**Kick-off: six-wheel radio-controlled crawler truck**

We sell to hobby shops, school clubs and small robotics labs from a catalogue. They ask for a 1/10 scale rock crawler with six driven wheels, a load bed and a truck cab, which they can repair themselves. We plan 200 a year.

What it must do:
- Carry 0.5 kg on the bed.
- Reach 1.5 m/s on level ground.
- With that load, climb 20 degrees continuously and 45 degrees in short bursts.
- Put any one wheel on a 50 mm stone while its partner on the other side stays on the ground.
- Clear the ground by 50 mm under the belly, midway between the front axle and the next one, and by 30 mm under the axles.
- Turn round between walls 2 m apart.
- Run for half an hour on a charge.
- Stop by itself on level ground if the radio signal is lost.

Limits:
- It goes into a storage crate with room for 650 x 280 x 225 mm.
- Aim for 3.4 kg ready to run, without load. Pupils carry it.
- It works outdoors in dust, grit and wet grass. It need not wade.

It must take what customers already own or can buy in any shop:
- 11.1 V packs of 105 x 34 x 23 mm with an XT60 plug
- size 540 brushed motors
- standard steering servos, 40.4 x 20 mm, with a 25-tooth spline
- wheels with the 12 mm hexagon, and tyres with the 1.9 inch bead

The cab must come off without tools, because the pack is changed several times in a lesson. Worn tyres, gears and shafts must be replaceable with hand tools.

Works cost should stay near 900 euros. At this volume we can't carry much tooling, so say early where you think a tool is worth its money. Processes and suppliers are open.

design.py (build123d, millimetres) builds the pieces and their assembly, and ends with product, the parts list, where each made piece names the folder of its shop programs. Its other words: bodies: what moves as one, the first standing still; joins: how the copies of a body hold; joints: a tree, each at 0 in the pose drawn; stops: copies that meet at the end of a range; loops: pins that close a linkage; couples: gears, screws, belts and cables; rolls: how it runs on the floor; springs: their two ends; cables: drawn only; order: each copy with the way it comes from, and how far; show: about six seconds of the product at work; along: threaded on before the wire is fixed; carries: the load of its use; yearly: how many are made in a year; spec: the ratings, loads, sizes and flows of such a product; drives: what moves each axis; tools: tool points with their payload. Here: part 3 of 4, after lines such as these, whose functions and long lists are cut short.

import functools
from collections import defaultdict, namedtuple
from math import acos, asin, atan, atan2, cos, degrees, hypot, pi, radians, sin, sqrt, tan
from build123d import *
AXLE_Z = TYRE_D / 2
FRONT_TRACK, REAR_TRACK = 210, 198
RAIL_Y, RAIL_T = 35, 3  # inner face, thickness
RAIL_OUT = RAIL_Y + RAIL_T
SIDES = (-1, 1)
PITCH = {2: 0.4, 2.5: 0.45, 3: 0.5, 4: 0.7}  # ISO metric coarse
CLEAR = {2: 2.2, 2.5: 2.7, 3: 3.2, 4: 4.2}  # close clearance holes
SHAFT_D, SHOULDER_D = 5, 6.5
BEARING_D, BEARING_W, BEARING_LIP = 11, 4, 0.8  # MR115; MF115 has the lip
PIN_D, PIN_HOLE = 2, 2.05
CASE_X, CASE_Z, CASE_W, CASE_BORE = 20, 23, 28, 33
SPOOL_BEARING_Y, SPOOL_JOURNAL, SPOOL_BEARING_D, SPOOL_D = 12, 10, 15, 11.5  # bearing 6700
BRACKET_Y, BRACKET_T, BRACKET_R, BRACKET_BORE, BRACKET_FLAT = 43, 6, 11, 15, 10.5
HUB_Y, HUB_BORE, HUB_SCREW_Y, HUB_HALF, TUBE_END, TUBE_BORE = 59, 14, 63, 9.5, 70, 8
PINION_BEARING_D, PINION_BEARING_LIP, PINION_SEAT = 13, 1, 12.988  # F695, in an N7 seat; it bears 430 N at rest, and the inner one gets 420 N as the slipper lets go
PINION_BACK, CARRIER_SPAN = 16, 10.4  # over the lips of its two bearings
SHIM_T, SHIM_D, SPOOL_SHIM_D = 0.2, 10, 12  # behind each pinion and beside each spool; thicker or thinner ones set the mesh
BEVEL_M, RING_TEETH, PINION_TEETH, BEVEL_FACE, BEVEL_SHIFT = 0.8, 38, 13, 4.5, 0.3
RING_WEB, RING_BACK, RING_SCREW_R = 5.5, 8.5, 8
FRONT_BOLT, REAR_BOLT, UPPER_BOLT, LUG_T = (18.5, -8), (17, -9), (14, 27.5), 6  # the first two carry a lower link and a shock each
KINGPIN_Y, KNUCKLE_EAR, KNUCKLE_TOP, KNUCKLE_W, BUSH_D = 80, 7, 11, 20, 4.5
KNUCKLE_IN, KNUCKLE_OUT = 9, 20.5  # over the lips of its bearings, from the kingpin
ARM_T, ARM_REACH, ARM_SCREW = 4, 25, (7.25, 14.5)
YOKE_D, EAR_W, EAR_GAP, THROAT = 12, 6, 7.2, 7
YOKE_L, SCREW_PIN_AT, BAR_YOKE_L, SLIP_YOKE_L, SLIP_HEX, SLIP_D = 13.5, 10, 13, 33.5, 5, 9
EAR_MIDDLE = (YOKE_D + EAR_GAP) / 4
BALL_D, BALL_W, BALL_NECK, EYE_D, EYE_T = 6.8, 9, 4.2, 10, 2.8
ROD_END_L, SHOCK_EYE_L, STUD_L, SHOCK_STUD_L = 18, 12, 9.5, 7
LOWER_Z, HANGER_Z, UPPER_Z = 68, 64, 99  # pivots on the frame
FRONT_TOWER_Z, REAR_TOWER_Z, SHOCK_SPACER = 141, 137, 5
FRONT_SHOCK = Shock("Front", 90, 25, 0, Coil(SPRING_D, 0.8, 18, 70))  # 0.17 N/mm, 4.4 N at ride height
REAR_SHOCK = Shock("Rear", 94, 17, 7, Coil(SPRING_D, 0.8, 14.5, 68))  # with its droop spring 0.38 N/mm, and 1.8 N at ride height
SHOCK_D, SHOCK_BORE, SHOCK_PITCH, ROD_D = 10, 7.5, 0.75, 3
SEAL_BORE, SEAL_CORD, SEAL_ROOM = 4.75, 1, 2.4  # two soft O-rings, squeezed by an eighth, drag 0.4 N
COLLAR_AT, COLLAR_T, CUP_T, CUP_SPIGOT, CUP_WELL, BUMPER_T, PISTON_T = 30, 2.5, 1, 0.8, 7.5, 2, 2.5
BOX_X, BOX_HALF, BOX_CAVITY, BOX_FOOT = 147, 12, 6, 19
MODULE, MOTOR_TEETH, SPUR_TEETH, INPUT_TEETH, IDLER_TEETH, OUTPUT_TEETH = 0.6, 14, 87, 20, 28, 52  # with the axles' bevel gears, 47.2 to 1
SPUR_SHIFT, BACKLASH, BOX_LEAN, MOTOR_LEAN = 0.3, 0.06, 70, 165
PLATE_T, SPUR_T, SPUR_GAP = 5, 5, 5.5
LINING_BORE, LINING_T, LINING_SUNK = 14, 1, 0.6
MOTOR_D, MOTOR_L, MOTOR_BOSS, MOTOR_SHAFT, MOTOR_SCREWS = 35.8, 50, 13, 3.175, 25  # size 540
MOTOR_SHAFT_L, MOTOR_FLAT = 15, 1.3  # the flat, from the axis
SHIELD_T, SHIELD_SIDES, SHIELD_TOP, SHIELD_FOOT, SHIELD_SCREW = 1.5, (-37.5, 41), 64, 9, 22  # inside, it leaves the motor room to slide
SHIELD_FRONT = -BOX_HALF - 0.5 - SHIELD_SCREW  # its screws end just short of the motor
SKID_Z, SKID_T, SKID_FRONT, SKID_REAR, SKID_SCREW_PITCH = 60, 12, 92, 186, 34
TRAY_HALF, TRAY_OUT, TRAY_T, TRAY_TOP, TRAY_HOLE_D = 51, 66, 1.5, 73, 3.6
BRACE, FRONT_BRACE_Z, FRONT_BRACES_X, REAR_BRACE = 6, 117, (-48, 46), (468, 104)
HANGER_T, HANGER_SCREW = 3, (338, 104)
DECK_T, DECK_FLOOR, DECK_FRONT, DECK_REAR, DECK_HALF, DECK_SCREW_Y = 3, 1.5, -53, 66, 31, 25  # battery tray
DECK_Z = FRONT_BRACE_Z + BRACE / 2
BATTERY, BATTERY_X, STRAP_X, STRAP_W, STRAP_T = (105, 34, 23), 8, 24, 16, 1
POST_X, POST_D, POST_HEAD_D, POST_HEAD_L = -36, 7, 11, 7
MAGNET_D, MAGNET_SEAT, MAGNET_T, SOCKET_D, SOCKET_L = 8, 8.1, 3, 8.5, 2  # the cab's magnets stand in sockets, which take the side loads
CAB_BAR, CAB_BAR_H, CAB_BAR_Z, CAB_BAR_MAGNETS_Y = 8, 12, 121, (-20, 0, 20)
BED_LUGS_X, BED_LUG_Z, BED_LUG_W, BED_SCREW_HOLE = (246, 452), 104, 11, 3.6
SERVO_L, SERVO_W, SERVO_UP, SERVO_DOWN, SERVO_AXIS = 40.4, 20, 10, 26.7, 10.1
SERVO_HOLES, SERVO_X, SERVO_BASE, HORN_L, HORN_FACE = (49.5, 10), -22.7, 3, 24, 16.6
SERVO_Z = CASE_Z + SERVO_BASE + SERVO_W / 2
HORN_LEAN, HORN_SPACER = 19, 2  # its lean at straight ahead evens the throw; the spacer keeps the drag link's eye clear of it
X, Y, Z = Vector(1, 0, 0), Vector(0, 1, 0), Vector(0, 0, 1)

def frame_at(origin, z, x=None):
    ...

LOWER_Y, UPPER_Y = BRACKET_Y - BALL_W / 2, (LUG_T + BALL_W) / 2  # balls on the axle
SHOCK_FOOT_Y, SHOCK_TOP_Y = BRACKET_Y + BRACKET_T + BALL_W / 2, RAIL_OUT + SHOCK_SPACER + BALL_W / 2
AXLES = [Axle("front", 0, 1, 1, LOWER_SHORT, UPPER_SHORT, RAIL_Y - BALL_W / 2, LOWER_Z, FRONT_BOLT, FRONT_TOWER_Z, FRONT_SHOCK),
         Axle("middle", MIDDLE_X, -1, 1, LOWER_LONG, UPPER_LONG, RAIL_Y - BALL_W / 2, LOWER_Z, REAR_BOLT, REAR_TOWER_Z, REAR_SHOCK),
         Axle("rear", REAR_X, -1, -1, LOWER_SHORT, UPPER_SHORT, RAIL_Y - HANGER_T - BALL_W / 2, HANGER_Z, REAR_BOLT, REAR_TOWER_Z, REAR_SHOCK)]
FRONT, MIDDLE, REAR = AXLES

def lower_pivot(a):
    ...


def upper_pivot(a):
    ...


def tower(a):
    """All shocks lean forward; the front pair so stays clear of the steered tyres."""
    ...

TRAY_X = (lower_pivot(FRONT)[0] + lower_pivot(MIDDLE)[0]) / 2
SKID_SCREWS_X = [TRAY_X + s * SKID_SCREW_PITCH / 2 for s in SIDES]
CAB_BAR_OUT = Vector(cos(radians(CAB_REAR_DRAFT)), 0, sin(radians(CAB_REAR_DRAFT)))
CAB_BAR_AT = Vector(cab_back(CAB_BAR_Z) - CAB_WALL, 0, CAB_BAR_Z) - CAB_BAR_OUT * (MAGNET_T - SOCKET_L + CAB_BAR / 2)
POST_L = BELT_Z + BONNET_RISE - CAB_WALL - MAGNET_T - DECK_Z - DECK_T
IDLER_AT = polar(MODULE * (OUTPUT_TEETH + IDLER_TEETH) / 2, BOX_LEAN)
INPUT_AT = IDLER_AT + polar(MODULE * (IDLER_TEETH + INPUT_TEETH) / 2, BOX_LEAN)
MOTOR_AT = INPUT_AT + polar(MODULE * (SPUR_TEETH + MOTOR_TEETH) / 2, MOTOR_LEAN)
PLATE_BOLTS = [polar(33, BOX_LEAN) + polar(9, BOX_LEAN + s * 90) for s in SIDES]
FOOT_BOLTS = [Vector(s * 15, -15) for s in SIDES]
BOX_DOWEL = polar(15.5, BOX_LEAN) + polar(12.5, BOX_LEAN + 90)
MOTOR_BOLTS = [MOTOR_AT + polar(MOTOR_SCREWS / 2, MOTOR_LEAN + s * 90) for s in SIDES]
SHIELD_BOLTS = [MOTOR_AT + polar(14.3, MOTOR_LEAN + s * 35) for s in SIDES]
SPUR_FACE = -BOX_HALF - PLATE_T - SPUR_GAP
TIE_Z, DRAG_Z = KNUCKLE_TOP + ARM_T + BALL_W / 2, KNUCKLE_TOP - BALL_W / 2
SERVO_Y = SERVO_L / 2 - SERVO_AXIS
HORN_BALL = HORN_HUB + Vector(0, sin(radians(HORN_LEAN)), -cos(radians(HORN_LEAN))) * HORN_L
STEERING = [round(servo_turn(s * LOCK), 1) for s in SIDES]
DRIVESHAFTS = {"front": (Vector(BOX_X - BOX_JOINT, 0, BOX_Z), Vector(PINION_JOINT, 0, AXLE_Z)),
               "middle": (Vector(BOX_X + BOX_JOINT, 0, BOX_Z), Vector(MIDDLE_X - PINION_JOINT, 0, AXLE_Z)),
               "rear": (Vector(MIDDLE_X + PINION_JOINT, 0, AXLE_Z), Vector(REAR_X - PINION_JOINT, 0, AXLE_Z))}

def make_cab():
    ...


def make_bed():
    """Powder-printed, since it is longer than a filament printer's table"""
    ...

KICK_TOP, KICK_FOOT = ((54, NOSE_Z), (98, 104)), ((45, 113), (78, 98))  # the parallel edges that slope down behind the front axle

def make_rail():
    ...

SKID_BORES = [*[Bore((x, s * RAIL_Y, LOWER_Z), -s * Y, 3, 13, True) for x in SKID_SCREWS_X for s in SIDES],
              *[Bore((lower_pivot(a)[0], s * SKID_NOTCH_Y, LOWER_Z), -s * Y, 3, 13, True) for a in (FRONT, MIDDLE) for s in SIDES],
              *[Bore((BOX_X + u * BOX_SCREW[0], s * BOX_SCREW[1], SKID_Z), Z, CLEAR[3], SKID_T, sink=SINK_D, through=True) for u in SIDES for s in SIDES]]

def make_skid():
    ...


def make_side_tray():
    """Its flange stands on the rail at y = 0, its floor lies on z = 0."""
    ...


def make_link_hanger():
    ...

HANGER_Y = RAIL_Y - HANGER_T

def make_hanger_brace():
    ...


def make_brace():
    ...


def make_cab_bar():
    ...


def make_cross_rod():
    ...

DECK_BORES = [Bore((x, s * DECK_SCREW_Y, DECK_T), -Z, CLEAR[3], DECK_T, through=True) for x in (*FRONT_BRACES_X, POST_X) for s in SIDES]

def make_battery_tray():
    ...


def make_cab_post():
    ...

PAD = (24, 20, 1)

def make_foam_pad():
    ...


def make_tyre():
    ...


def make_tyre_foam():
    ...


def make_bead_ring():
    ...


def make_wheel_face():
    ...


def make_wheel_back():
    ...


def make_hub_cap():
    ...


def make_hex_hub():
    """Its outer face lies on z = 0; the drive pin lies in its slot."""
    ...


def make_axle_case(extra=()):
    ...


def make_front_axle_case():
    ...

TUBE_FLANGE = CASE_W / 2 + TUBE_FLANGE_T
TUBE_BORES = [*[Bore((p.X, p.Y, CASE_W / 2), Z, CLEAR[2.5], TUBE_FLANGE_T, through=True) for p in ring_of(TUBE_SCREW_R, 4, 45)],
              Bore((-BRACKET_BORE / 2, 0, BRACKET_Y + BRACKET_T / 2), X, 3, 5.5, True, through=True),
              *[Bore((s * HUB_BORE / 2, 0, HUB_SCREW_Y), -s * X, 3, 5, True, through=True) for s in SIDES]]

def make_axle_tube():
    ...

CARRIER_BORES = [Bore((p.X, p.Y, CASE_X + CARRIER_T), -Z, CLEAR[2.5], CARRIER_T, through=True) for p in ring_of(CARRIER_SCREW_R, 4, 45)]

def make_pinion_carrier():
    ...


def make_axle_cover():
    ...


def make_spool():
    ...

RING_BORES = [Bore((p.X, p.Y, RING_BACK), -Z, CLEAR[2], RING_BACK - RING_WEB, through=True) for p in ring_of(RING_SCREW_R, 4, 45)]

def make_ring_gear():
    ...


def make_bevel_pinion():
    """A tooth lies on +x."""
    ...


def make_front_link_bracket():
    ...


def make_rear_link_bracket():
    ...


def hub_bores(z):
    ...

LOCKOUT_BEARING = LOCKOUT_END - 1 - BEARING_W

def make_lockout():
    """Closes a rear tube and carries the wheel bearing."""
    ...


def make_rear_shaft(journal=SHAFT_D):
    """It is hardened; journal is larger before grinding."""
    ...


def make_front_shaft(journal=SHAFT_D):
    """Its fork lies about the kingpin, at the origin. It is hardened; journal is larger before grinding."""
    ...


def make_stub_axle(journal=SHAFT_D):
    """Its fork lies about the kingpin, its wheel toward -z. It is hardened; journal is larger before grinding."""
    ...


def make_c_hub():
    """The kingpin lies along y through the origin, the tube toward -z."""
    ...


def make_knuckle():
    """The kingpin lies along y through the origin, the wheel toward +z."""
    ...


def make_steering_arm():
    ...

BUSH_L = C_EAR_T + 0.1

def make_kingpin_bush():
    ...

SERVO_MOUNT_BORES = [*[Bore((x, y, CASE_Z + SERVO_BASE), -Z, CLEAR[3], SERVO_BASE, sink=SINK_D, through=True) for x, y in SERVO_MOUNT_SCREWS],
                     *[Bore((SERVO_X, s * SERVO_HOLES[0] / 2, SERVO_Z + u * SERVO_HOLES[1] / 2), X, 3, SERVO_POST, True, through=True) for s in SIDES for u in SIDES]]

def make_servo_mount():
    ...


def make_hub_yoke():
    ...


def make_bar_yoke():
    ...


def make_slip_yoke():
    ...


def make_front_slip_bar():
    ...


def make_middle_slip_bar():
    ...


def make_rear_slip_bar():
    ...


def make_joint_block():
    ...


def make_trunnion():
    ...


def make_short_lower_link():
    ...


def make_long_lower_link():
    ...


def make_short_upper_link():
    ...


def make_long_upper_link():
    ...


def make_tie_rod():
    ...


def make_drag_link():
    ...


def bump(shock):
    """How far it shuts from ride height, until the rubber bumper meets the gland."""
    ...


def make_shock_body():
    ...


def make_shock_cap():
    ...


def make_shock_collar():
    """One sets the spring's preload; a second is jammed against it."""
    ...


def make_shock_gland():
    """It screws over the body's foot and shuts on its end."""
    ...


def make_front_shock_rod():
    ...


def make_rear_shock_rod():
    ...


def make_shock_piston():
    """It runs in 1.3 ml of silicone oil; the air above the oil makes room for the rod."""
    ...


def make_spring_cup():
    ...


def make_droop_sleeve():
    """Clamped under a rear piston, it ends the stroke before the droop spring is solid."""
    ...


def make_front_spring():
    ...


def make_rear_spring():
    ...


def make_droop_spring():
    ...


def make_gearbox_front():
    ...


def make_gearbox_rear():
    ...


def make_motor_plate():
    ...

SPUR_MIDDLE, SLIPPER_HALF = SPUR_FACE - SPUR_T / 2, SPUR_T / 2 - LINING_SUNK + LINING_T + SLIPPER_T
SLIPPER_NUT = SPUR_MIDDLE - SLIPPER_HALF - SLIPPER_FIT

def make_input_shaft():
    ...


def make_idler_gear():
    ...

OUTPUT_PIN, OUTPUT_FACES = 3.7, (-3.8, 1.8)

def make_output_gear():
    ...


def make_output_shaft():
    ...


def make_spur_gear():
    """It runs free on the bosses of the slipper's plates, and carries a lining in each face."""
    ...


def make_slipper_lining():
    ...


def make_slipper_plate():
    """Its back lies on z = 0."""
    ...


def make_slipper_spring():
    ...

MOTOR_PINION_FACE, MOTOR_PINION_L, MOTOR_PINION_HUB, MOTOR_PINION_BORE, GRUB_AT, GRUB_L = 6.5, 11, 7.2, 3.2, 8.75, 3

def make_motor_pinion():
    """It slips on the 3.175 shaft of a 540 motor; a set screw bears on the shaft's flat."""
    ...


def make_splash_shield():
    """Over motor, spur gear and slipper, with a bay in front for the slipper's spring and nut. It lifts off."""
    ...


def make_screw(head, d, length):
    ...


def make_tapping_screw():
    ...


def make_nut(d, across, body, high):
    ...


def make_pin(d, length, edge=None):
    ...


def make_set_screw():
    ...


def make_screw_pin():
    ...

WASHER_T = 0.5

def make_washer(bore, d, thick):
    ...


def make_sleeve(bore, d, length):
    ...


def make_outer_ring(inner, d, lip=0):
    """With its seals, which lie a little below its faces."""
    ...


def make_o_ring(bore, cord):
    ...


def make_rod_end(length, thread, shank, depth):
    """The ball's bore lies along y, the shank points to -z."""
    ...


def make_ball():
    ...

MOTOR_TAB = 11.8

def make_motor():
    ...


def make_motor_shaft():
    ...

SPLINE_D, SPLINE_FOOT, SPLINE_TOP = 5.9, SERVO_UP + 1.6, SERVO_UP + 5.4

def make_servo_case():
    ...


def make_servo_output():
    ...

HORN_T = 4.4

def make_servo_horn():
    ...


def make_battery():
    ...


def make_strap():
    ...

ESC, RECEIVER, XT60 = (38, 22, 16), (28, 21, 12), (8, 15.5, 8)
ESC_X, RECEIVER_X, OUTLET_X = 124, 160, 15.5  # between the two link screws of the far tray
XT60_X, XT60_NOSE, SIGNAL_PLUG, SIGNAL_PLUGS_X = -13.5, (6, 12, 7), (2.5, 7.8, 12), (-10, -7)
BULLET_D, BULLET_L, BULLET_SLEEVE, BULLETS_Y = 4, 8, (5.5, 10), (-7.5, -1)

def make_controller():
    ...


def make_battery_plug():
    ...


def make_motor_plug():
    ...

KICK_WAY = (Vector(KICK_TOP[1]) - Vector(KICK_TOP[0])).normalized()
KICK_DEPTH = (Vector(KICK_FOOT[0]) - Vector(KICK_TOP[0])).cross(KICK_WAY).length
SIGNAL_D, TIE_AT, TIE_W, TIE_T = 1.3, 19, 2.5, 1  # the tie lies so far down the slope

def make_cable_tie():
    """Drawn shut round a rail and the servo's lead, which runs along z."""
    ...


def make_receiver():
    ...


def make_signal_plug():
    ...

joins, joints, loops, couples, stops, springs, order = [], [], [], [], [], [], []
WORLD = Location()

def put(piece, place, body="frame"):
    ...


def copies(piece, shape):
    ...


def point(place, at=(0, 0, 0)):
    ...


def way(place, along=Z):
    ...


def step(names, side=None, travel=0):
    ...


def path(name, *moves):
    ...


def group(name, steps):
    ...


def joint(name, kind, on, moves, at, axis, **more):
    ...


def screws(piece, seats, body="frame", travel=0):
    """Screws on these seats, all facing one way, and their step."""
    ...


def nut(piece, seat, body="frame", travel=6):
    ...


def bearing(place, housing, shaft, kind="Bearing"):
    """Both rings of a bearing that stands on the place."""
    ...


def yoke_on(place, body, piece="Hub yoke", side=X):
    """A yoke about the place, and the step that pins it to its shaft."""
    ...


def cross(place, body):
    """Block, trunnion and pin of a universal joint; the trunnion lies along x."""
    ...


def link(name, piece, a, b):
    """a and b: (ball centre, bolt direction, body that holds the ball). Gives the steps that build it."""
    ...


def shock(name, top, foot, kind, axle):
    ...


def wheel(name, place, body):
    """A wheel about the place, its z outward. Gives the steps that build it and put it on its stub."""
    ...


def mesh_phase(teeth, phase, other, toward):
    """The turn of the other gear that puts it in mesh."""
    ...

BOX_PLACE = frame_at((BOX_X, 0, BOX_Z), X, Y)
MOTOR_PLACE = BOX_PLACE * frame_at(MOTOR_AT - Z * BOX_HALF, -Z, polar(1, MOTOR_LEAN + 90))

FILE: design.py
def gearbox():
    box, motor = BOX_PLACE, MOTOR_PLACE
    idler_turn = mesh_phase(OUTPUT_TEETH, 0, IDLER_TEETH, BOX_LEAN)
    input_turn = mesh_phase(IDLER_TEETH, idler_turn, INPUT_TEETH, BOX_LEAN)
    motor_turn = mesh_phase(SPUR_TEETH, input_turn, MOTOR_TEETH, MOTOR_LEAN)
    idler, top = box * Pos(IDLER_AT) * Rot(Z=idler_turn), box * Pos(INPUT_AT) * Rot(Z=input_turn)
    pinion_z = SPUR_FACE - SPUR_T - 0.5
    pinion = box * Pos(MOTOR_AT + Z * pinion_z) * Rot(Z=motor_turn)
    seat = lambda p, z, side: box * frame_at((p.X, p.Y, z), side * Z)
    front, rear = put("Gearbox front", box), put("Gearbox rear", box)
    gears = [put("Output gear", box, "output shaft"), put("Idler gear", idler, "idler"), put("Input shaft", top, "spur shaft"), put("Spur gear", top, "spur shaft"),
             put("Motor pinion", pinion, "motor rotor")]
    seats = {s: [ring for p, body in ((Vector(), "output shaft"), (INPUT_AT, "spur shaft")) for ring in bearing(seat(p, s * BOX_CAVITY, s), "frame", body)] for s in SIDES}
    idler_rings = {s: bearing(seat(IDLER_AT, s * BEARING_W, -s), "idler", "frame", "Flanged bearing") for s in SIDES}
    pins = [put("Idler pin", seat(IDLER_AT, -9, 1)), put("Drive pin", seat(BOX_DOWEL, -5, 1))]
    gear_pin = put("Drive pin", box * frame_at((-5, 0, OUTPUT_PIN), X), "output shaft")
    can, rotor = put("Motor", motor), put("Motor shaft", pinion * frame_at(Z * (-BOX_HALF - pinion_z), -Z, X), "motor rotor")
    grub = put("Set screw M3x3", pinion * frame_at((MOTOR_FLAT + GRUB_L, 0, GRUB_AT), X), "motor rotor")
    plates = [put("Slipper plate", top * frame_at(Z * (SPUR_MIDDLE + s * SLIPPER_HALF), -s * Z, X), "spur shaft") for s in SIDES]
    linings = [put("Slipper lining", top * frame_at(Z * (SPUR_MIDDLE + s * (SPUR_T / 2 - LINING_SUNK)), s * Z, X), "spur shaft") for s in SIDES]
    joins.extend([[gear_pin, gears[0], "press"], *[[pin, front, "press"] for pin in pins]])
    for name, body, at in (("drive", "output shaft", box), ("idler", "idler", idler), ("spur", "spur shaft", top), ("motor", "motor rotor", motor)):
        joint(name, "hinge", "frame", body, at.position, X)
    couples.extend([{"follows": "idler", "drive": "drive", "ratio": -OUTPUT_TEETH / IDLER_TEETH, "between": [gears[1], gears[0]]},
                    {"follows": "spur", "drive": "idler", "ratio": -IDLER_TEETH / INPUT_TEETH, "between": [gears[2], gears[1]]},
                    {"follows": "motor", "drive": "spur", "ratio": -SPUR_TEETH / MOTOR_TEETH, "between": [gears[4], gears[3]]}])
    return group("gearbox", [
        step(front), step(seats[-1], X, 12), step(pins, X, 12),
        group("output", [step(put("Output shaft", box, "output shaft")), step(gears[0], X, 26), step(gear_pin, Y, 11)]), step("@output", X, 22),
        group("idler", [step(gears[1]), *[step(idler_rings[s], s * X, 5) for s in SIDES]]), step("@idler", X, 15), step(gears[2], X, 48),
        group("gearbox lid", [step(rear), step(seats[1], -X, 12)]), step("@gearbox lid", X, 22),
        screws("Cap screw M3x20", [seat(p, BOX_HALF, 1) for p in FOOT_BOLTS]), step(put("Motor plate", box), -X, 37), screws("Cap screw M3x30", [seat(p, BOX_HALF, 1) for p in PLATE_BOLTS]),
        group("motor", [step([can, rotor]), step(gears[4], -X, 12), step(grub, way(pinion, X), 4)]), step("@motor", X, 65),
        step([put("Washer M3", seat(p, -BOX_HALF - PLATE_T, -1)) for p in MOTOR_BOLTS], -X, 3), screws("Button screw M3x8", [seat(p, -BOX_HALF - PLATE_T - WASHER_T, -1) for p in MOTOR_BOLTS]),
        step(plates[1], -X, 28), group("spur", [step(gears[3]), *[step(lining, s * X, 3) for s, lining in zip(SIDES, linings)]]), step("@spur", -X, 26), step(plates[0], -X, 23),
        step(put("Slipper spring", top * Pos(0, 0, SLIPPER_NUT), "spur shaft"), -X, 18), nut("Locknut M4", top * frame_at((0, 0, SLIPPER_NUT), -Z), "spur shaft", 7),
        step(put("Splash shield", box), Z, 60), screws(f"Button screw M3x{SHIELD_SCREW}", [seat(p, SHIELD_FRONT, -1) for p in SHIELD_BOLTS])])


def driveshaft(name, source, target):
    """Builds it aside; gives that step and the steps of its two screw pins."""
    a, b = DRIVESHAFTS[name]
    along, level = (b - a).normalized(), X * (1 if b.X > a.X else -1)
    square, shaft = along.cross(Y), f"{name} driveshaft"
    near, far = frame_at(a, -along, square), frame_at(b, along, square)
    ends = [yoke_on(frame_at(a, level, Y), source), yoke_on(frame_at(b, -level, Y), target)]
    crosses = [cross(frame_at(p, along, Y), f"{shaft} {end} block") for p, end in ((a, "first"), (b, "second"))]
    bar_yoke, bar_pin = yoke_on(near, f"{shaft} bar", "Bar yoke", Y)
    bar = put(f"{name.capitalize()} slip bar", near * Pos(0, 0, -THROAT), f"{shaft} bar")
    joint(f"{shaft} first trunnion", "hinge", source, f"{shaft} first block", a, Y)
    joint(f"{shaft} first pin", "hinge", f"{shaft} first block", f"{shaft} bar", a, square)
    joint(f"{shaft} slip", "slide", f"{shaft} bar", f"{shaft} sleeve", b - along * SLIP_YOKE_L, along)
    joint(f"{shaft} second pin", "hinge", f"{shaft} sleeve", f"{shaft} second block", b, square)
    loops.extend({"between": [f"{shaft} second block", target], "at": b + s * Y * EAR_MIDDLE, "axis": Y} for s in SIDES)
    steps = [step(bar_yoke), step(bar, along, 9), bar_pin, step(put("Slip yoke", far, f"{shaft} sleeve"), along, 30)]
    for (yoke, _), (block, trunnion, pin), s in zip(ends, crosses, SIDES):
        steps += [step(block, s * along, 8), step(yoke, s * level, 14), trunnion, pin]
    return group(shaft, steps), ends[0][1], ends[1][1]


def pinion_unit(name, place, housing, ring):
    """Carrier, bearings and bevel pinion along the place's z, with a tooth toward its x."""
    carrier, pinion = put("Pinion carrier", place, housing), put("Bevel pinion", place, name)
    rings = [bearing(place * Pos(0, 0, PINION_BACK), housing, name, "Pinion bearing"), bearing(place * frame_at((0, 0, PINION_BACK + CARRIER_SPAN), -Z), housing, name, "Pinion bearing")]
    shim = put("Pinion shim", place * Pos(0, 0, PINION_BACK - SHIM_T), name)
    out = way(place)
    joins.extend([r[0], carrier, "press"] for r in rings)
    joint(name, "hinge", housing, name, point(place, Z * CASE_X), X)
    return pinion, [group(name, [step(carrier), step(rings[0], -out, 5), step(rings[1], out, 5), step(shim, -out, 3), step(pinion, -out, 19)]), step("@" + name, out, 12), lid_screws(place, housing)]


def lid_screws(place, housing):
    return screws("Cap screw M2.5x8", [place * Pos(b.at) for b in CARRIER_BORES], housing)


def hub_screws(side, housing):
    return [screws("Sunk screw M3x6", [side * frame_at(b.at, -b.along)], housing) for b in hub_bores(HUB_SCREW_Y)]


def knuckle(base, s, housing):
    """C-hub, jointed shaft and knuckle on side s of the front axle."""
    hand = "left" if s < 0 else "right"
    body, stub, out = f"{hand} knuckle", f"front {hand} wheel", s * Y
    pin = base * frame_at((0, s * KINGPIN_Y, 0), out, -s * X)  # its y is up
    at = pin.position
    block, trunnion, cross_pin = cross(pin, f"{hand} wheel block")
    carrier = put("Knuckle", pin, body)
    rings = [bearing(pin * Pos(0, 0, KNUCKLE_IN), body, stub, "Flanged bearing"), bearing(pin * frame_at((0, 0, KNUCKLE_OUT), -Z), body, stub, "Flanged bearing")]
    joins.extend([r[0], carrier, "press"] for r in rings)
    joint(f"{hand} kingpin", "hinge", housing, body, at, Z)
    joint(stub, "hinge", body, stub, at + out * KNUCKLE_OUT, Y)
    joint(f"{hand} wheel trunnion", "hinge", "front spool", f"{hand} wheel block", at, X)
    loops.extend({"between": [f"{hand} wheel block", stub], "at": at + u * Z * EAR_MIDDLE, "axis": Z} for u in SIDES)
    arm = frame_at(at + Z * (KNUCKLE_TOP + (ARM_T if s < 0 else 0)), s * Z, X)
    steps = [step(put("C-hub", pin, housing), out, 13), *hub_screws(base * frame_at((0, 0, 0), out, X), housing),
             group(f"{hand} jointed shaft", [step(put("Front shaft", pin, "front spool")), step(block, out, 8), step(put("Stub axle", frame_at(at, -out, Z), stub), out, 14), trunnion, cross_pin]),
             step(f"@{hand} jointed shaft", out, 86), group(body, [step(carrier), step(rings[0], -out, 16), step(rings[1], out, 5)]), step("@" + body, out, 46)]
    for u in SIDES:
        bush = frame_at(at + u * Z * KNUCKLE_TOP, u * Z)
        steps += [step(put("Kingpin bush", bush, body), u * Z, 5), screws("Button screw M3x8", [bush * Pos(0, 0, BUSH_L)], body)]
    return steps + [step(put("Steering arm", arm, body), Z, 6), screws("Cap screw M2.5x8", [Pos(at + Vector(u * ARM_SCREW[0], s * ARM_SCREW[1], KNUCKLE_TOP + ARM_T)) for u in SIDES], body)]


def steering(base, housing):
    servo = base * frame_at((SERVO_X, SERVO_Y, SERVO_Z), -X, Y)
    output = servo * Rot(Z=-HORN_LEAN)
    arms = {s: point(base, (-ARM_REACH, s * KINGPIN_Y, TIE_Z)) for s in SIDES}
    horn, drag = point(base, HORN_BALL), arms[-1] + Z * (DRAG_Z - TIE_Z)
    joint("steering", "hinge", housing, "servo horn", point(servo, Z * SPLINE_FOOT), X, range=STEERING)
    stops.extend({"joint": "steering", "at": at, "between": [f"Steering arm-{k}", f"C-hub-{k}"]} for at, k in zip(STEERING, (2, 1)))
    joint("drag link", "ball", "servo horn", "drag link", horn, X)
    joint("tie rod", "ball", "left knuckle", "tie rod", arms[-1], Z)
    loops.extend([{"between": ["drag link", "left knuckle"], "type": "ball", "at": drag, "axis": Z}, {"between": ["tie rod", "right knuckle"], "type": "ball", "at": arms[1], "axis": Z}])
    return [step(put("Servo mount", base, housing), Z, 10), screws("Sunk screw M3x8", [base * Pos(b.at) for b in SERVO_MOUNT_BORES[:2]], housing),
            step([put("Servo", servo, housing), put("Servo output", output, "servo horn")], Z, 22),
            screws("Button screw M3x8", [base * frame_at(Vector(b.at) - X * 2.5, -X) for b in SERVO_MOUNT_BORES[2:]], housing),
            link("tie rod", "Tie rod", (arms[-1], Z, "left knuckle"), (arms[1], Z, "right knuckle")), step("@tie rod", -X, 25),
            group("horn", [step(put("Servo horn", output, "servo horn")), step(put("Horn spacer", frame_at(horn + X * BALL_W / 2, X), "servo horn"), -X, 5),
                           link("drag link", "Drag link", (horn, X, "servo horn"), (drag, Z, "left knuckle")), step("@drag link", -X, 25),
                           screws("Button screw M3x22", [frame_at(horn - X * BALL_W / 2, -X)], "servo horn"), nut("Locknut M3", frame_at(horn + X * (BALL_W / 2 + HORN_SPACER + HORN_T), X), "servo horn", 8)]),
            step("@horn", -X, 25), screws("Button screw M3x6", [servo * Pos(0, 0, HORN_FACE)], "servo horn"),
            screws("Button screw M3x28", [Pos(arms[-1] + Z * BALL_W / 2)], "left knuckle"), nut("Locknut M3", frame_at(drag - Z * BALL_W / 2, -Z), "left knuckle", 9),
            screws("Button screw M3x18", [Pos(arms[1] + Z * BALL_W / 2)], "right knuckle"), nut("Locknut M3", frame_at(arms[1] - Z * (BALL_W / 2 + ARM_T), -Z), "right knuckle", 8)]


def axle_base(a):
    return Location((a.x, 0, AXLE_Z), (0, 0, 0 if a.way > 0 else 180))


def axle(a):
    base, housing, spool = axle_base(a), f"{a.name} axle", f"{a.name} spool"
    ring_side = base * frame_at((0, 0, 0), a.ring * Y, X)
    ring, hand = put("Ring gear", ring_side, spool), way(ring_side).Y
    joint(f"{a.name} wheels", "hinge", housing, spool, base.position, Y)
    steps = [step(put("Front axle case" if a is FRONT else "Axle case", base, housing)),
             group(spool, [step(put("Spool", ring_side, spool)), step(ring, -way(ring_side), 26), screws("Cap screw M2x6", [ring_side * frame_at((*b.at[:2], RING_WEB), -Z) for b in RING_BORES], spool)]),
             step("@" + spool, way(ring_side), 32)]
    for s in SIDES:
        side = base * frame_at((0, 0, 0), s * Y, X)
        out, name = way(side), f"{a.name} tube {s}"
        steps += [step(put("Spool shim", side * Pos(0, 0, SPOOL_BEARING_Y - SHIM_T), spool), out, 6),
                  group(name, [step(put("Axle tube", side, housing)), step(bearing(side * Pos(0, 0, SPOOL_BEARING_Y), housing, spool, "Spool bearing"), -out, 5),
                               step(bearing(side * Pos(0, 0, TUBE_END - BEARING_W), housing, spool), out, 5)]), step("@" + name, out, 6),
                  screws("Cap screw M2.5x8", [side * Pos(*b.at[:2], TUBE_FLANGE) for b in TUBE_BORES[:4]], housing),
                  step(put("Front link bracket" if a is FRONT else "Rear link bracket", base * frame_at((0, s * (BRACKET_Y + BRACKET_T / 2) + BRACKET_T / 2, 0), -Y, X), housing), out, 27),
                  screws("Button screw M3x6", [base * frame_at((-BRACKET_FLAT, s * (BRACKET_Y + BRACKET_T / 2), 0), -X)], housing)]
        if a is FRONT:
            steps += knuckle(base, s, housing)
        else:
            steps += [step(put("Rear shaft", side, spool), out, 72), group(f"{name} lockout", [step(put("Lockout", side, housing)), step(bearing(side * Pos(0, 0, LOCKOUT_BEARING), housing, spool), -out, 36)]),
                      step(f"@{name} lockout", out, 56), *hub_screws(side, housing)]
    pinion, more = pinion_unit(f"{a.name} pinion", base * frame_at((0, 0, 0), X, a.ring * Y), housing, ring)
    couples.append({"follows": f"{a.name} wheels", "drive": f"{a.name} pinion", "ratio": -a.way * hand * PINION_TEETH / RING_TEETH, "between": [ring, pinion]})
    steps += more
    back = base * frame_at((0, 0, 0), -X, a.ring * Y)
    if a is MIDDLE:
        pinion, more = pinion_unit("through pinion", back, housing, ring)
        couples.append({"follows": "through pinion", "drive": "middle wheels", "ratio": a.way * hand * RING_TEETH / PINION_TEETH, "between": [pinion, ring]})
        steps += more
    else:
        steps += [step(put("Axle cover", back, housing), way(back), 4), lid_screws(back, housing)]
    return group(housing, steps + (steering(base, housing) if a is FRONT else []))


def suspension(a):
    """The steps that fit an axle's upper links, those that hang it on all four, and those that fit its shocks."""
    base, housing, links, shocks = axle_base(a), f"{a.name} axle", {"upper": [], "lower": []}, []
    size = "Long" if a is MIDDLE else "Short"
    outside = lambda x, y, z: frame_at((x, y, z), Y * (1 if y > 0 else -1))
    lug, bolt = point(base, (UPPER_BOLT[0], 0, UPPER_BOLT[1])), point(base, (a.bolt[0], 0, a.bolt[1]))
    for s in SIDES:
        hand = f"{a.name} {'left' if s < 0 else 'right'}"
        for level, (x, z), end in (("upper", upper_pivot(a), lug + s * Y * UPPER_Y), ("lower", lower_pivot(a), bolt + s * Y * LOWER_Y)):
            name, pivot = f"{hand} {level} link", Vector(x, s * a.pivot_y, z)
            links[level] += [link(name, f"{size} {level} link", (pivot, Y, "frame"), (end, Y, housing)), step("@" + name, -Z, 50)]
            joint(name, "ball", "frame", name, pivot, Y)
            if level == "lower" and s < 0:
                joint(housing, "ball", name, housing, end, Y)
            else:
                loops.append({"between": [name, housing], "type": "ball", "at": end, "axis": Y})
            if level == "lower" and a is not REAR:
                links[level].append(screws("Button screw M3x25", [outside(x, s * (RAIL_OUT + TRAY_T), z)]))
            else:
                links[level] += [screws(f"Button screw M3x{20 if a is REAR and level == 'upper' else 18}", [outside(x, s * (RAIL_Y if level == "lower" else RAIL_OUT), z)]),
                                 nut("Locknut M3", frame_at(pivot - s * Y * BALL_W / 2, -s * Y), travel=8.5)]
        top = Vector(tower(a)[0], s * SHOCK_TOP_Y, a.tower_z)
        lean = top - bolt - s * Y * SHOCK_FOOT_Y
        shocks += [shock(f"{hand} shock", top, top - lean, a.shock, housing),
                   path(f"@{hand} shock", *([s * Y * 30] if a is FRONT else [Vector(lean.X, 0, lean.Z) * 0.15, lean])),
                   step(put("Shock spacer", outside(top.X, s * RAIL_OUT, top.Z)), Z, 12), screws(f"Button screw M3x{22 if a is FRONT else 25}", [outside(top.X, s * (SHOCK_TOP_Y + BALL_W / 2), top.Z)]),
                   *([nut("Locknut M3", frame_at((top.X, s * RAIL_Y, top.Z), -s * Y), travel=8)] if a is FRONT else []),
                   screws("Button screw M3x30", [outside(bolt.X, s * (SHOCK_FOOT_Y + BALL_W / 2), bolt.Z)], housing), nut("Locknut M3", frame_at(bolt + s * Y * (LOWER_Y - BALL_W / 2), -s * Y), housing, 7)]
    links["lower"] += [screws("Button screw M3x30", [outside(lug.X, -UPPER_Y - BALL_W / 2, lug.Z)], housing), nut("Locknut M3", outside(lug.X, UPPER_Y + BALL_W / 2, lug.Z), housing, 7)]
    return links["upper"], links["lower"], shocks


def rail_screws(piece, spots, y=RAIL_OUT):
    return [screws(piece, [frame_at((x, s * y, z), s * Y) for x, z in spots]) for s in SIDES]


def upright(s, inner, thick):
    """The place of a plate drawn in x and z, on side s."""
    return frame_at((0, s * (inner + thick / 2) + thick / 2, 0), -Y, X)


def magnets(seat, holder):
    """One magnet, set with epoxy under the seat, and its mate in the socket above, which is stuck to the cab in place with a solvent-free adhesive."""
    fixed, lifted = put("Magnet", seat * Pos(0, 0, -MAGNET_T)), put("Magnet", seat)
    joins.extend([[fixed, holder, "glue"], [lifted, "Cab-1", "glue"], [lifted, fixed, "magnet"]])
    cab_steps.append(step(lifted, -way(seat), 8))
    return step(fixed, way(seat), 6)


def taped(piece, place, tray):
    pad, unit = put("Foam pad", place), put(piece, place * Pos(0, 0, PAD[2]))
    joins.extend([[pad, tray, "glue"], [unit, pad, "glue"]])  # the pad is double-sided foam tape, and peels off
    return [step(pad, way(place), 15), step(unit, way(place), 30)]


def plugged(piece, place, socket):
    plug = put(piece, place)
    joins.append([plug, socket, "press"])  # its sprung contacts hold it, not a tight shell
    return step(plug, Z, 10)


cab_steps = [step(put("Cab", WORLD))]
cab_bar = frame_at(CAB_BAR_AT, CAB_BAR_OUT, Y.cross(CAB_BAR_OUT))
order += [step(put("Skid", WORLD)), *[step(put("Rail", upright(s, RAIL_Y, RAIL_T)), s * Y, 10) for s in SIDES],
          *[step(put("Side tray", frame_at((TRAY_X, s * RAIL_OUT, SKID_Z), Z, s * X)), s * Y, 10) for s in SIDES],
          *rail_screws("Button screw M3x16", [(x, LOWER_Z) for x in SKID_SCREWS_X], RAIL_OUT + TRAY_T),
          step([put("Brace", Pos(x, 0, z)) for x, z in (*[(x, FRONT_BRACE_Z) for x in FRONT_BRACES_X], REAR_BRACE)], Z, 35), step(put("Cab bar", cab_bar), Z, 15),
          *rail_screws("Button screw M3x8", [*[(x, FRONT_BRACE_Z) for x in FRONT_BRACES_X], REAR_BRACE, (CAB_BAR_AT.X, CAB_BAR_AT.Z)]),
          *[magnets(cab_bar * Pos(0, y, CAB_BAR / 2 - SOCKET_L), "Cab bar-1") for y in CAB_BAR_MAGNETS_Y],
          step([put("Link hanger", upright(s, HANGER_Y, HANGER_T)) for s in SIDES], -Z, 20), step(put("Hanger brace", Pos(HANGER_SCREW[0], 0, HANGER_SCREW[1])), Z, 12),
          *rail_screws("Button screw M3x12", [HANGER_SCREW]),
          gearbox(), step("@gearbox", Z, 90), screws("Sunk screw M3x16", [frame_at(b.at, -Z) for b in SKID_BORES[-4:]])]
shock_steps = []
for a, source in zip(AXLES, ("output shaft", "output shaft", "through pinion")):
    axle_group = axle(a)
    shaft_group, first_pin, second_pin = driveshaft(a.name, source, f"{a.name} pinion")
    upper_steps, link_steps, shocks = suspension(a)
    order += [*upper_steps, shaft_group, path(f"@{a.name} driveshaft", -a.way * X * 45, -Z * 70), first_pin, axle_group, path(f"@{a.name} axle", -a.way * X * 8, -Z * 70), second_pin, *link_steps]
    shock_steps += shocks

order += [step(put("Bed", WORLD), Z, 45), *rail_screws("Tapping screw 2.9x13", [(x, BED_LUG_Z) for x in BED_LUGS_X]),
          step([put("Cross rod", frame_at((tower(a)[0], 0, a.tower_z), Y)) for a in (MIDDLE, REAR)], Z, 12), *shock_steps]

deck = Pos(0, 0, DECK_Z)
deck_steps = [step(put("Battery tray", deck))]
for s in SIDES:
    post = put("Cab post", deck * Pos(POST_X, s * DECK_SCREW_Y, DECK_T))
    deck_steps += [step(post, Z, 5), screws("Button screw M3x8", [deck * frame_at((POST_X, s * DECK_SCREW_Y, 0), -Z)]), magnets(deck * Pos(POST_X, s * DECK_SCREW_Y, DECK_T + POST_L), post)]
esc, receiver = (Pos(x, (RAIL_OUT + TRAY_OUT) / 2 + 2, SKID_Z + TRAY_T) for x in (ESC_X, RECEIVER_X))
battery = deck * Pos(BATTERY_X, 0, DECK_FLOOR)
on_kick = Vector(KICK_TOP[0]) + KICK_WAY * TIE_AT + KICK_WAY.cross(Z) * KICK_DEPTH / 2
tie = frame_at((on_kick.X, RAIL_OUT - (RAIL_T + SIGNAL_D) / 2, on_kick.Y), (KICK_WAY.X, 0, KICK_WAY.Y), Y)
order += [group("battery tray", deck_steps), path("@battery tray", Z * 3, -X * 125), screws("Button screw M3x8", [deck * Pos(b.at) for b in DECK_BORES[:4]]),
          step(put("Battery", battery), Z, 30),
          {"put": [put("Cable tie", tie)], "in_place": "tied"}, {"put": [put("Battery strap", deck * Pos(STRAP_X, 0, 0))], "in_place": "threaded"},
          *taped("Speed controller", esc, "Side tray-2"), *taped("Receiver", receiver, "Side tray-2"),
          plugged("Battery plug", esc * Pos(XT60_X, 0, PAD[2] + ESC[2]), "Speed controller-1"),
          *[plugged("Motor plug", esc * Pos(OUTLET_X, y, PAD[2] + ESC[2]), "Speed controller-1") for y in BULLETS_Y],
          *[plugged("Signal plug", receiver * Pos(x, 0, PAD[2] + RECEIVER[2]), "Receiver-1") for x in SIGNAL_PLUGS_X]]
joins.extend([["Battery strap-1", "Battery-1", "tie"], ["Battery strap-1", "Battery tray-1", "tie"], ["Cable tie-1", "Rail-2", "tie"]])  # they close by hook and loop and by a ratchet
for a in AXLES:
    for s in SIDES:
        name = f"{a.name} {'left' if s < 0 else 'right'} wheel"
        track, pin_way = (FRONT_TRACK, Z) if a is FRONT else (REAR_TRACK, X)
        order += wheel(name, frame_at((a.x, s * track / 2, AXLE_Z), s * Y, pin_way), name if a is FRONT else f"{a.name} spool")
# The cab hooks into the bar's sockets and swings down into the posts': it comes off nose first only.
unhook = CAB_BAR_OUT * (SOCKET_L + 0.5)
order += [group("cab", cab_steps), {**path("@cab", unhook, Z * CAB_BAR_H, -unhook, Z * 100), "turn": {"at": point(cab_bar, (MAGNET_D / 2, 0, CAB_BAR / 2 - SOCKET_L)), "axis": Y, "angle": 1}}]

REST = {"drive": 0, "steering": 0, **{f"{a.name} {side} shock": 0 for a in AXLES for side in ("left", "right")}}
for j in joints:
    if j["name"] in REST:
        j["after"] = {name: 0 for name in REST if name != j["name"]}


def cable(d, colour, *through):
    """through: (place, direction) on the frame, or (body, place, direction)."""
    return {"d": d, "finish": f"{colour} rubber", "through": [[*(p[:-2] or ["frame"]), Vector(p[-2]), Vector(p[-1]).normalized()] for p in through]}


def motor_lead(s, colour):
    outlet, terminal = point(esc, (OUTLET_X, BULLETS_Y[s > 0], PAD[2] + ESC[2] + BULLET_SLEEVE[1])), point(MOTOR_PLACE, (s * MOTOR_TAB, 0, -MOTOR_L - 5))
    return cable(3, colour, (outlet, Z), (outlet + Vector(6, -2, 20), (1, -0.3, 2)), ((176, 27 + s * 3, terminal.Z), (2, -1, 0)), ((terminal.X + 12, terminal.Y + 14, terminal.Z), -Y), (terminal, -X))


def to_plug(s):
    pole = point(esc, (XT60_X, s * 3.6, PAD[2] + ESC[2] + XT60[2]))
    return (pole + Z * 14, -Z), (pole, -Z)


# Supply rails
# 11.1 V: a stock three-cell pack (66 A), through its own 14 AWG leads and XT60 plug, to the 60 A speed controller, which cuts off on a short, when hot, and before the cells run flat; pulling the plug isolates the truck.
#   Motor, 7.5 A on a 45 degree climb, 11 A on the slipper and 25 A stalled, with its suppression capacitor built in: two 16 AWG leads with 4 mm plugs to the controller's bridge, which shorts it at neutral.
# 7.4 V, 5 A: the controller's regulator, through its three-wire lead, to channel 2 of the receiver, which sends the throttle pulses back.
#   Steering servo, 3 A stalled, with its own potentiometer: three-wire lead to channel 1, tied to the far rail, with a loop for the axle's travel.
# There is no stop button: the receiver's failsafe sets the throttle to neutral, and the controller's switch cuts the drives.
throttle, steer = (point(receiver, (x, 0, PAD[2] + RECEIVER[2] + SIGNAL_PLUG[2] / 2)) for x in SIGNAL_PLUGS_X)
plus, minus = (point(battery, (BATTERY[0] / 2, y, z)) for y, z in ((1, 12), (-4, 5)))
cables = [cable(3.5, "red", (plus, X), ((82, 18, 133), (2, 3, 0)), ((98, 46, 125), (1, 2, -1)), *to_plug(1)),
          cable(3.5, "black", (minus, X), ((84, 12, 126), (2, 3, 0)), ((97, 38, 120), (1, 2, -1)), *to_plug(-1)), motor_lead(-1, "black"), motor_lead(1, "red"),
          cable(SIGNAL_D, "black", (point(esc, (12, ESC[1] / 2, 12)), Y), (throttle + Vector(-9, 17, 3), (0.4, 0, 1)), (throttle + Vector(-2, 8, 12), -Y), (throttle, -Z)),
          cable(SIGNAL_D, "orange", ("front axle", (-2, SERVO_L / 2, AXLE_Z + SERVO_Z), Y), ("front axle", (6, 27, 98), (4, 0, 1)), ((26, 20, 110), (1, -0.2, 0.2)), ((48, 27, 110), (1, 0.6, 0.2)),
                (point(tie, (-RAIL_T / 2, 0, 0)), way(tie)), ((88, 33, 107), (1, 0, 0.2)), ((100, 40, 106), (1, 0.4, -0.7)), ((126, 41, 90), X), (steer + Vector(-7, -5, 16), (1, 0.8, 0)), (steer, -Z))]

if __name__ == "__main__":
    assembly = Compound(children=[
        *copies("Cab", make_cab()),  # Cab
        *copies("Bed", make_bed()),  # Bed
        *copies("Rail", make_rail()),  # Rail
        *copies("Skid", make_skid()),  # Skid
        *copies("Side tray", make_side_tray()),  # Side tray
        *copies("Link hanger", make_link_hanger()),  # Link hanger
        *copies("Brace", make_brace()),  # Brace
        *copies("Hanger brace", make_hanger_brace()),  # Hanger brace
        *copies("Cab bar", make_cab_bar()),  # Cab bar
        *copies("Cross rod", make_cross_rod()),  # Cross rod
        *copies("Battery tray", make_battery_tray()),  # Battery tray
        *copies("Cab post", make_cab_post()),  # Cab post
        *copies("Foam pad", make_foam_pad()),  # Foam pad
        *copies("Tyre", make_tyre()),  # Tyre
        *copies("Tyre foam", make_tyre_foam()),  # Tyre foam
        *copies("Bead ring", make_bead_ring()),  # Bead ring
        *copies("Wheel face", make_wheel_face()),  # Wheel face
        *copies("Wheel back", make_wheel_back()),  # Wheel back
        *copies("Hub cap", make_hub_cap()),  # Hub cap
        *copies("Hex hub", make_hex_hub()),  # Hex hub
        *copies("Axle case", make_axle_case()),  # Axle case
        *copies("Front axle case", make_front_axle_case()),  # Front axle case
        *copies("Axle tube", make_axle_tube()),  # Axle tube
        *copies("Pinion carrier", make_pinion_carrier()),  # Pinion carrier
        *copies("Axle cover", make_axle_cover()),  # Axle cover
        *copies("Spool", make_spool()),  # Spool
        *copies("Ring gear", make_ring_gear()),  # Ring gear
        *copies("Bevel pinion", make_bevel_pinion()),  # Bevel pinion
        *copies("Front link bracket", make_front_link_bracket()),  # Front link bracket
        *copies("Rear link bracket", make_rear_link_bracket()),  # Rear link bracket
        *copies("Lockout", make_lockout()),  # Lockout
        *copies("Rear shaft", make_rear_shaft()),  # Rear shaft
        *copies("Front shaft", make_front_shaft()),  # Front shaft
        *copies("Stub axle", make_stub_axle()),  # Stub axle
        *copies("C-hub", make_c_hub()),  # C-hub
        *copies("Knuckle", make_knuckle()),  # Knuckle
        *copies("Steering arm", make_steering_arm()),  # Steering arm
        *copies("Kingpin bush", make_kingpin_bush()),  # Kingpin bush
        *copies("Servo mount", make_servo_mount()),  # Servo mount
        *copies("Hub yoke", make_hub_yoke()),  # Hub yoke
        *copies("Bar yoke", make_bar_yoke()),  # Bar yoke
        *copies("Slip yoke", make_slip_yoke()),  # Slip yoke
        *copies("Front slip bar", make_front_slip_bar()),  # Front slip bar
        *copies("Middle slip bar", make_middle_slip_bar()),  # Middle slip bar
        *copies("Rear slip bar", make_rear_slip_bar()),  # Rear slip bar
        *copies("Joint block", make_joint_block()),  # Joint block
        *copies("Trunnion", make_trunnion()),  # Trunnion
        *copies("Short lower link", make_short_lower_link()),  # Short lower link
        *copies("Long lower link", make_long_lower_link()),  # Long lower link
        *copies("Short upper link", make_short_upper_link()),  # Short upper link
        *copies("Long upper link", make_long_upper_link()),  # Long upper link
        *copies("Tie rod", make_tie_rod()),  # Tie rod
        *copies("Drag link", make_drag_link()),  # Drag link
        *copies("Shock body", make_shock_body()),  # Shock body
        *copies("Shock cap", make_shock_cap()),  # Shock cap
        *copies("Shock collar", make_shock_collar()),  # Shock collar
        *copies("Shock gland", make_shock_gland()),  # Shock gland
        *copies("Front shock rod", make_front_shock_rod()),  # Front shock rod
        *copies("Rear shock rod", make_rear_shock_rod()),  # Rear shock rod
        *copies("Shock piston", make_shock_piston()),  # Shock piston
        *copies("Spring cup", make_spring_cup()),  # Spring cup
        *copies("Front spring", make_front_spring()),  # Front spring
        *copies("Rear spring", make_rear_spring()),  # Rear spring
        *copies("Droop spring", make_droop_spring()),  # Droop spring
        *copies("Droop sleeve", make_droop_sleeve()),  # Droop sleeve
        *copies("Gearbox front", make_gearbox_front()),  # Gearbox front
        *copies("Gearbox rear", make_gearbox_rear()),  # Gearbox rear
        *copies("Motor plate", make_motor_plate()),  # Motor plate
        *copies("Input shaft", make_input_shaft()),  # Input shaft
        *copies("Idler gear", make_idler_gear()),  # Idler gear
        *copies("Output gear", make_output_gear()),  # Output gear
        *copies("Output shaft", make_output_shaft()),  # Output shaft
        *copies("Spur gear", make_spur_gear()),  # Spur gear
        *copies("Slipper plate", make_slipper_plate()),  # Slipper plate
        *copies("Slipper lining", make_slipper_lining()),  # Slipper lining
        *copies("Slipper spring", make_slipper_spring()),  # Slipper spring
        *copies("Motor pinion", make_motor_pinion()),  # Motor pinion
        *copies("Splash shield", make_splash_shield()),  # Splash shield
        *copies("Button screw M3x6", make_screw("button", 3, 6)),  # Button screw M3x6
        *copies("Button screw M3x8", make_screw("button", 3, 8)),  # Button screw M3x8
        *copies("Button screw M3x12", make_screw("button", 3, 12)),  # Button screw M3x12
        *copies("Button screw M3x16", make_screw("button", 3, 16)),  # Button screw M3x16
        *copies("Button screw M3x18", make_screw("button", 3, 18)),  # Button screw M3x18
        *copies("Button screw M3x20", make_screw("button", 3, 20)),  # Button screw M3x20
        *copies("Button screw M3x22", make_screw("button", 3, 22)),  # Button screw M3x22
        *copies("Button screw M3x25", make_screw("button", 3, 25)),  # Button screw M3x25
        *copies("Button screw M3x28", make_screw("button", 3, 28)),  # Button screw M3x28
        *copies("Button screw M3x30", make_screw("button", 3, 30)),  # Button screw M3x30
        *copies("Cap screw M2x6", make_screw("cap", 2, 6)),  # Cap screw M2x6
        *copies("Cap screw M2.5x6", make_screw("cap", 2.5, 6)),  # Cap screw M2.5x6
        *copies("Cap screw M2.5x8", make_screw("cap", 2.5, 8)),  # Cap screw M2.5x8
        *copies("Cap screw M3x20", make_screw("cap", 3, 20)),  # Cap screw M3x20
        *copies("Cap screw M3x30", make_screw("cap", 3, 30)),  # Cap screw M3x30
        *copies("Sunk screw M3x6", make_screw("sunk", 3, 6)),  # Sunk screw M3x6
        *copies("Sunk screw M3x8", make_screw("sunk", 3, 8)),  # Sunk screw M3x8
        *copies("Sunk screw M3x16", make_screw("sunk", 3, 16)),  # Sunk screw M3x16
        *copies("Tapping screw 2.9x13", make_tapping_screw()),  # Tapping screw 2.9x13
        *copies("Set screw M3x3", make_set_screw()),  # Set screw M3x3
        *copies("Washer M3", make_washer(CLEAR[3], 7, WASHER_T)),  # Washer M3
        *copies("Pinion shim", make_washer(SHAFT_D + 0.05, SHIM_D, SHIM_T)),  # Pinion shim
        *copies("Spool shim", make_washer(SPOOL_JOURNAL + 0.05, SPOOL_SHIM_D, SHIM_T)),  # Spool shim
        *copies("Locknut M3", make_nut(3, 5.5, 2.4, 4)),  # Locknut M3
        *copies("Locknut M4", make_nut(4, 7, 3.2, 5)),  # Locknut M4
        *copies("Piston nut", make_nut(2, 4, 1.6, 1.6)),  # Piston nut
        *copies("Drive pin", make_pin(PIN_D, 10)),  # Drive pin
        *copies("Joint pin", make_pin(PIN_D, YOKE_D)),  # Joint pin
        *copies("Idler pin", make_pin(SHAFT_D, 18)),  # Idler pin
        *copies("Screw pin", make_screw_pin()),  # Screw pin
        *copies("Shock spacer", make_sleeve(3.2, 6, SHOCK_SPACER)),  # Shock spacer
        *copies("Horn spacer", make_sleeve(3.2, 6, HORN_SPACER)),  # Horn spacer
        *copies("Magnet", make_pin(MAGNET_D, MAGNET_T, 0.15)),  # Magnet
        *copies("Rod seal", make_o_ring(ROD_D, SEAL_CORD)),  # Rod seal
        *copies("Shock bumper", make_o_ring(ROD_D, BUMPER_T)),  # Shock bumper
        *copies("Cap seal", make_o_ring(8.5, 1)),  # Cap seal
        *copies("Bearing inner ring", make_sleeve(SHAFT_D, 6.8, BEARING_W)),  # Bearing inner ring
        *copies("Bearing outer ring", make_outer_ring(6.8, BEARING_D)),  # Bearing outer ring
        *copies("Flanged bearing inner ring", make_sleeve(SHAFT_D, 6.8, BEARING_W)),  # Flanged bearing inner ring
        *copies("Flanged bearing outer ring", make_outer_ring(6.8, BEARING_D, BEARING_LIP)),  # Flanged bearing outer ring
        *copies("Pinion bearing inner ring", make_sleeve(SHAFT_D, 7.4, BEARING_W)),  # Pinion bearing inner ring
        *copies("Pinion bearing outer ring", make_outer_ring(7.4, PINION_BEARING_D, PINION_BEARING_LIP)),  # Pinion bearing outer ring
        *copies("Spool bearing inner ring", make_sleeve(SPOOL_JOURNAL, 11.6, BEARING_W)),  # Spool bearing inner ring
        *copies("Spool bearing outer ring", make_outer_ring(11.6, SPOOL_BEARING_D)),  # Spool bearing outer ring
        *copies("Rod end", make_rod_end(ROD_END_L, 4, 6.5, STUD_L + 1)),  # Rod end
        *copies("Rod end ball", make_ball()),  # Rod end ball
        *copies("Shock eye", make_rod_end(SHOCK_EYE_L, 3, 5.5, SHOCK_STUD_L + 0.5)),  # Shock eye
        *copies("Shock eye ball", make_ball()),  # Shock eye ball
        *copies("Motor", make_motor()),  # Motor
        *copies("Motor shaft", make_motor_shaft()),  # Motor shaft
        *copies("Servo", make_servo_case()),  # Servo
        *copies("Servo output", make_servo_output()),  # Servo output
        *copies("Servo horn", make_servo_horn()),  # Servo horn
        *copies("Battery", make_battery()),  # Battery
        *copies("Battery strap", make_strap()),  # Battery strap
        *copies("Cable tie", make_cable_tie()),  # Cable tie
        *copies("Speed controller", make_controller()),  # Speed controller
        *copies("Receiver", make_receiver()),  # Receiver
        *copies("Battery plug", make_battery_plug()),  # Battery plug
        *copies("Motor plug", make_motor_plug()),  # Motor plug
        *copies("Signal plug", make_signal_plug()),  # Signal plug
    ])

ALUMINIUM, HARD_ALUMINIUM, SHAFT_STEEL, STAINLESS = "aluminium 6061-T6", "aluminium 7075-T6", "alloy steel 42CrMo4", "stainless steel 303"
ACETAL, LAMINATE = "acetal (POM)", "phenolic laminate"
BLACK, BLACK_PLASTIC, DARK_STEEL = "#1b1b1d anodised aluminium", "black plastic", "blackened steel"


def made(folder, material, finish, **more):
    return {"folder": folder, "material": material, "finish": finish, **more}


def bought(name, **more):
    return {"bought": name, **more}


def thread(male, d, start, end, pitch=None):
    return {"male": male, "d": d, "pitch": pitch or PITCH[d], "from": start, "to": end}


def scene(seconds, drive, steering=0, *stones):
    return {"move": {**REST, "drive": drive, "steering": steering, **{f"{corner} shock": bump(FRONT_SHOCK if "front" in corner else REAR_SHOCK) - 1 for corner in stones}}, "seconds": seconds}


PIECES = {
    "Cab": made("cab", "PC", "clear"),
    "Bed": made("bed", "PA12", BLACK_PLASTIC),
    "Rail": made("rail", HARD_ALUMINIUM, BLACK),
    "Skid": made("skid", ACETAL, BLACK_PLASTIC),
    "Side tray": made("side_tray", "aluminium 5052-H32", BLACK),
    "Link hanger": made("link_hanger", ALUMINIUM, BLACK),
    "Brace": made("brace", ALUMINIUM, BLACK),
    "Hanger brace": made("hanger_brace", ALUMINIUM, BLACK),
    "Cab bar": made("cab_bar", ALUMINIUM, BLACK),
    "Cross rod": made("cross_rod", STAINLESS, "steel"),
    "Battery tray": made("battery_tray", LAMINATE, BLACK_PLASTIC),
    "Cab post": made("cab_post", ALUMINIUM, BLACK),
    "Foam pad": made("foam_pad", "foam", "black rubber"),
    "Tyre": made("tyre", "rubber NR", "black rubber"),
    "Tyre foam": made("tyre_foam", "foam", "grey foam"),
    "Bead ring": made("bead_ring", ALUMINIUM, "aluminium"),
    "Wheel face": made("wheel_face", ALUMINIUM, "white paint"),
    "Wheel back": made("wheel_back", ALUMINIUM, "white paint"),
    "Hub cap": made("hub_cap", ALUMINIUM, BLACK),
    "Hex hub": made("hex_hub", ALUMINIUM, BLACK),
    "Axle case": made("axle_case", ALUMINIUM, BLACK),
    "Front axle case": made("front_axle_case", ALUMINIUM, BLACK),
    "Axle tube": made("axle_tube", ALUMINIUM, BLACK),
    "Pinion carrier": made("pinion_carrier", ALUMINIUM, BLACK),
    "Axle cover": made("axle_cover", ALUMINIUM, BLACK),
    "Spool": made("spool", SHAFT_STEEL, DARK_STEEL),
    "Front link bracket": made("front_link_bracket", ALUMINIUM, BLACK),
    "Rear link bracket": made("rear_link_bracket", ALUMINIUM, BLACK),
    "Lockout": made("lockout", ALUMINIUM, BLACK),
    "Rear shaft": made("rear_shaft", SHAFT_STEEL, DARK_STEEL),
    "Front shaft": made("front_shaft", SHAFT_STEEL, DARK_STEEL),
    "Stub axle": made("stub_axle", SHAFT_STEEL, DARK_STEEL),
    "C-hub": made("c_hub", HARD_ALUMINIUM, BLACK),
    "Knuckle": made("knuckle", HARD_ALUMINIUM, BLACK),
    "Steering arm": made("steering_arm", HARD_ALUMINIUM, BLACK),
    "Kingpin bush": made("kingpin_bush", "brass C360", "brass"),
    "Servo mount": made("servo_mount", ALUMINIUM, BLACK),
    "Hub yoke": made("hub_yoke", SHAFT_STEEL, DARK_STEEL),
    "Bar yoke": made("bar_yoke", SHAFT_STEEL, DARK_STEEL),
    "Slip yoke": made("slip_yoke", SHAFT_STEEL, DARK_STEEL),
    "Front slip bar": made("front_slip_bar", "steel C45", DARK_STEEL),
    "Middle slip bar": made("middle_slip_bar", "steel C45", DARK_STEEL),
    "Rear slip bar": made("rear_slip_bar", "steel C45", DARK_STEEL),
    "Joint block": made("joint_block", "phosphor bronze", "bronze"),
    "Trunnion": made("trunnion", "phosphor bronze", "bronze"),
    "Short lower link": made("short_lower_link", HARD_ALUMINIUM, "aluminium"),
    "Long lower link": made("long_lower_link", HARD_ALUMINIUM, "aluminium"),
    "Short upper link": made("short_upper_link", HARD_ALUMINIUM, "aluminium"),
    "Long upper link": made("long_upper_link", HARD_ALUMINIUM, "aluminium"),
    "Tie rod": made("tie_rod", HARD_ALUMINIUM, BLACK),
    "Drag link": made("drag_link", HARD_ALUMINIUM, BLACK),
    "Shock body": made("shock_body", HARD_ALUMINIUM, BLACK),
    "Shock cap": made("shock_cap", ALUMINIUM, BLACK),
    "Shock collar": made("shock_collar", ALUMINIUM, "aluminium"),
    "Shock gland": made("shock_gland", "brass C360", "brass"),
    "Front shock rod": made("front_shock_rod", SHAFT_STEEL, "chrome"),
    "Rear shock rod": made("rear_shock_rod", SHAFT_STEEL, "chrome"),
    "Shock piston": made("shock_piston", ACETAL, "white plastic"),
    "Spring cup": made("spring_cup", ALUMINIUM, "aluminium"),
    "Front spring": made("front_spring", "spring steel", DARK_STEEL),
    "Rear spring": made("rear_spring", "spring steel", DARK_STEEL),
    "Droop spring": made("droop_spring", "spring steel", DARK_STEEL),
    "Droop sleeve": made("droop_sleeve", "brass C360", "brass"),
    "Gearbox front": made("gearbox_front", ALUMINIUM, BLACK),
    "Gearbox rear": made("gearbox_rear", ALUMINIUM, BLACK),
    "Motor plate": made("motor_plate", ALUMINIUM, "#e8641c anodised aluminium"),
    "Input shaft": made("input_shaft", SHAFT_STEEL, "steel"),
    "Idler gear": made("idler_gear", SHAFT_STEEL, "steel"),
    "Output gear": made("output_gear", SHAFT_STEEL, "steel"),
    "Output shaft": made("output_shaft", SHAFT_STEEL, DARK_STEEL),
    "Spur gear": made("spur_gear", ACETAL, BLACK_PLASTIC),
    "Slipper plate": made("slipper_plate", HARD_ALUMINIUM, "aluminium"),
    "Slipper lining": made("slipper_lining", LAMINATE, "brown plastic"),
    "Slipper spring": made("slipper_spring", "spring steel", DARK_STEEL),
    "Motor pinion": made("motor_pinion", SHAFT_STEEL, DARK_STEEL),
    "Splash shield": made("splash_shield", "PA12", BLACK_PLASTIC),
    "Ring gear": bought("bevel ring gear for 1/10 crawler axles, 38 teeth, module 0.8, cut and hardened", finish="steel", material="hardened steel", grams=16.8),
    "Bevel pinion": bought("bevel pinion for 1/10 crawler axles, 13 teeth, module 0.8, 5 mm shank, cut and hardened", finish="steel", material="hardened steel", grams=5.2),
    "Button screw M3x6": bought("ISO7380 M3x6", finish=DARK_STEEL),
    "Button screw M3x8": bought("ISO7380 M3x8", finish=DARK_STEEL),
    "Button screw M3x12": bought("ISO7380 M3x12", finish=DARK_STEEL),
    "Button screw M3x16": bought("ISO7380 M3x16", finish=DARK_STEEL),
    "Button screw M3x18": bought("ISO7380 M3x18", finish=DARK_STEEL),
    "Button screw M3x20": bought("ISO7380 M3x20", finish=DARK_STEEL),
    "Button screw M3x22": bought("ISO7380 M3x22", finish=DARK_STEEL),
    "Button screw M3x25": bought("ISO7380 M3x25", finish=DARK_STEEL),
    "Button screw M3x28": bought("ISO7380 M3x28", finish=DARK_STEEL),
    "Button screw M3x30": bought("ISO7380 M3x30", finish=DARK_STEEL),
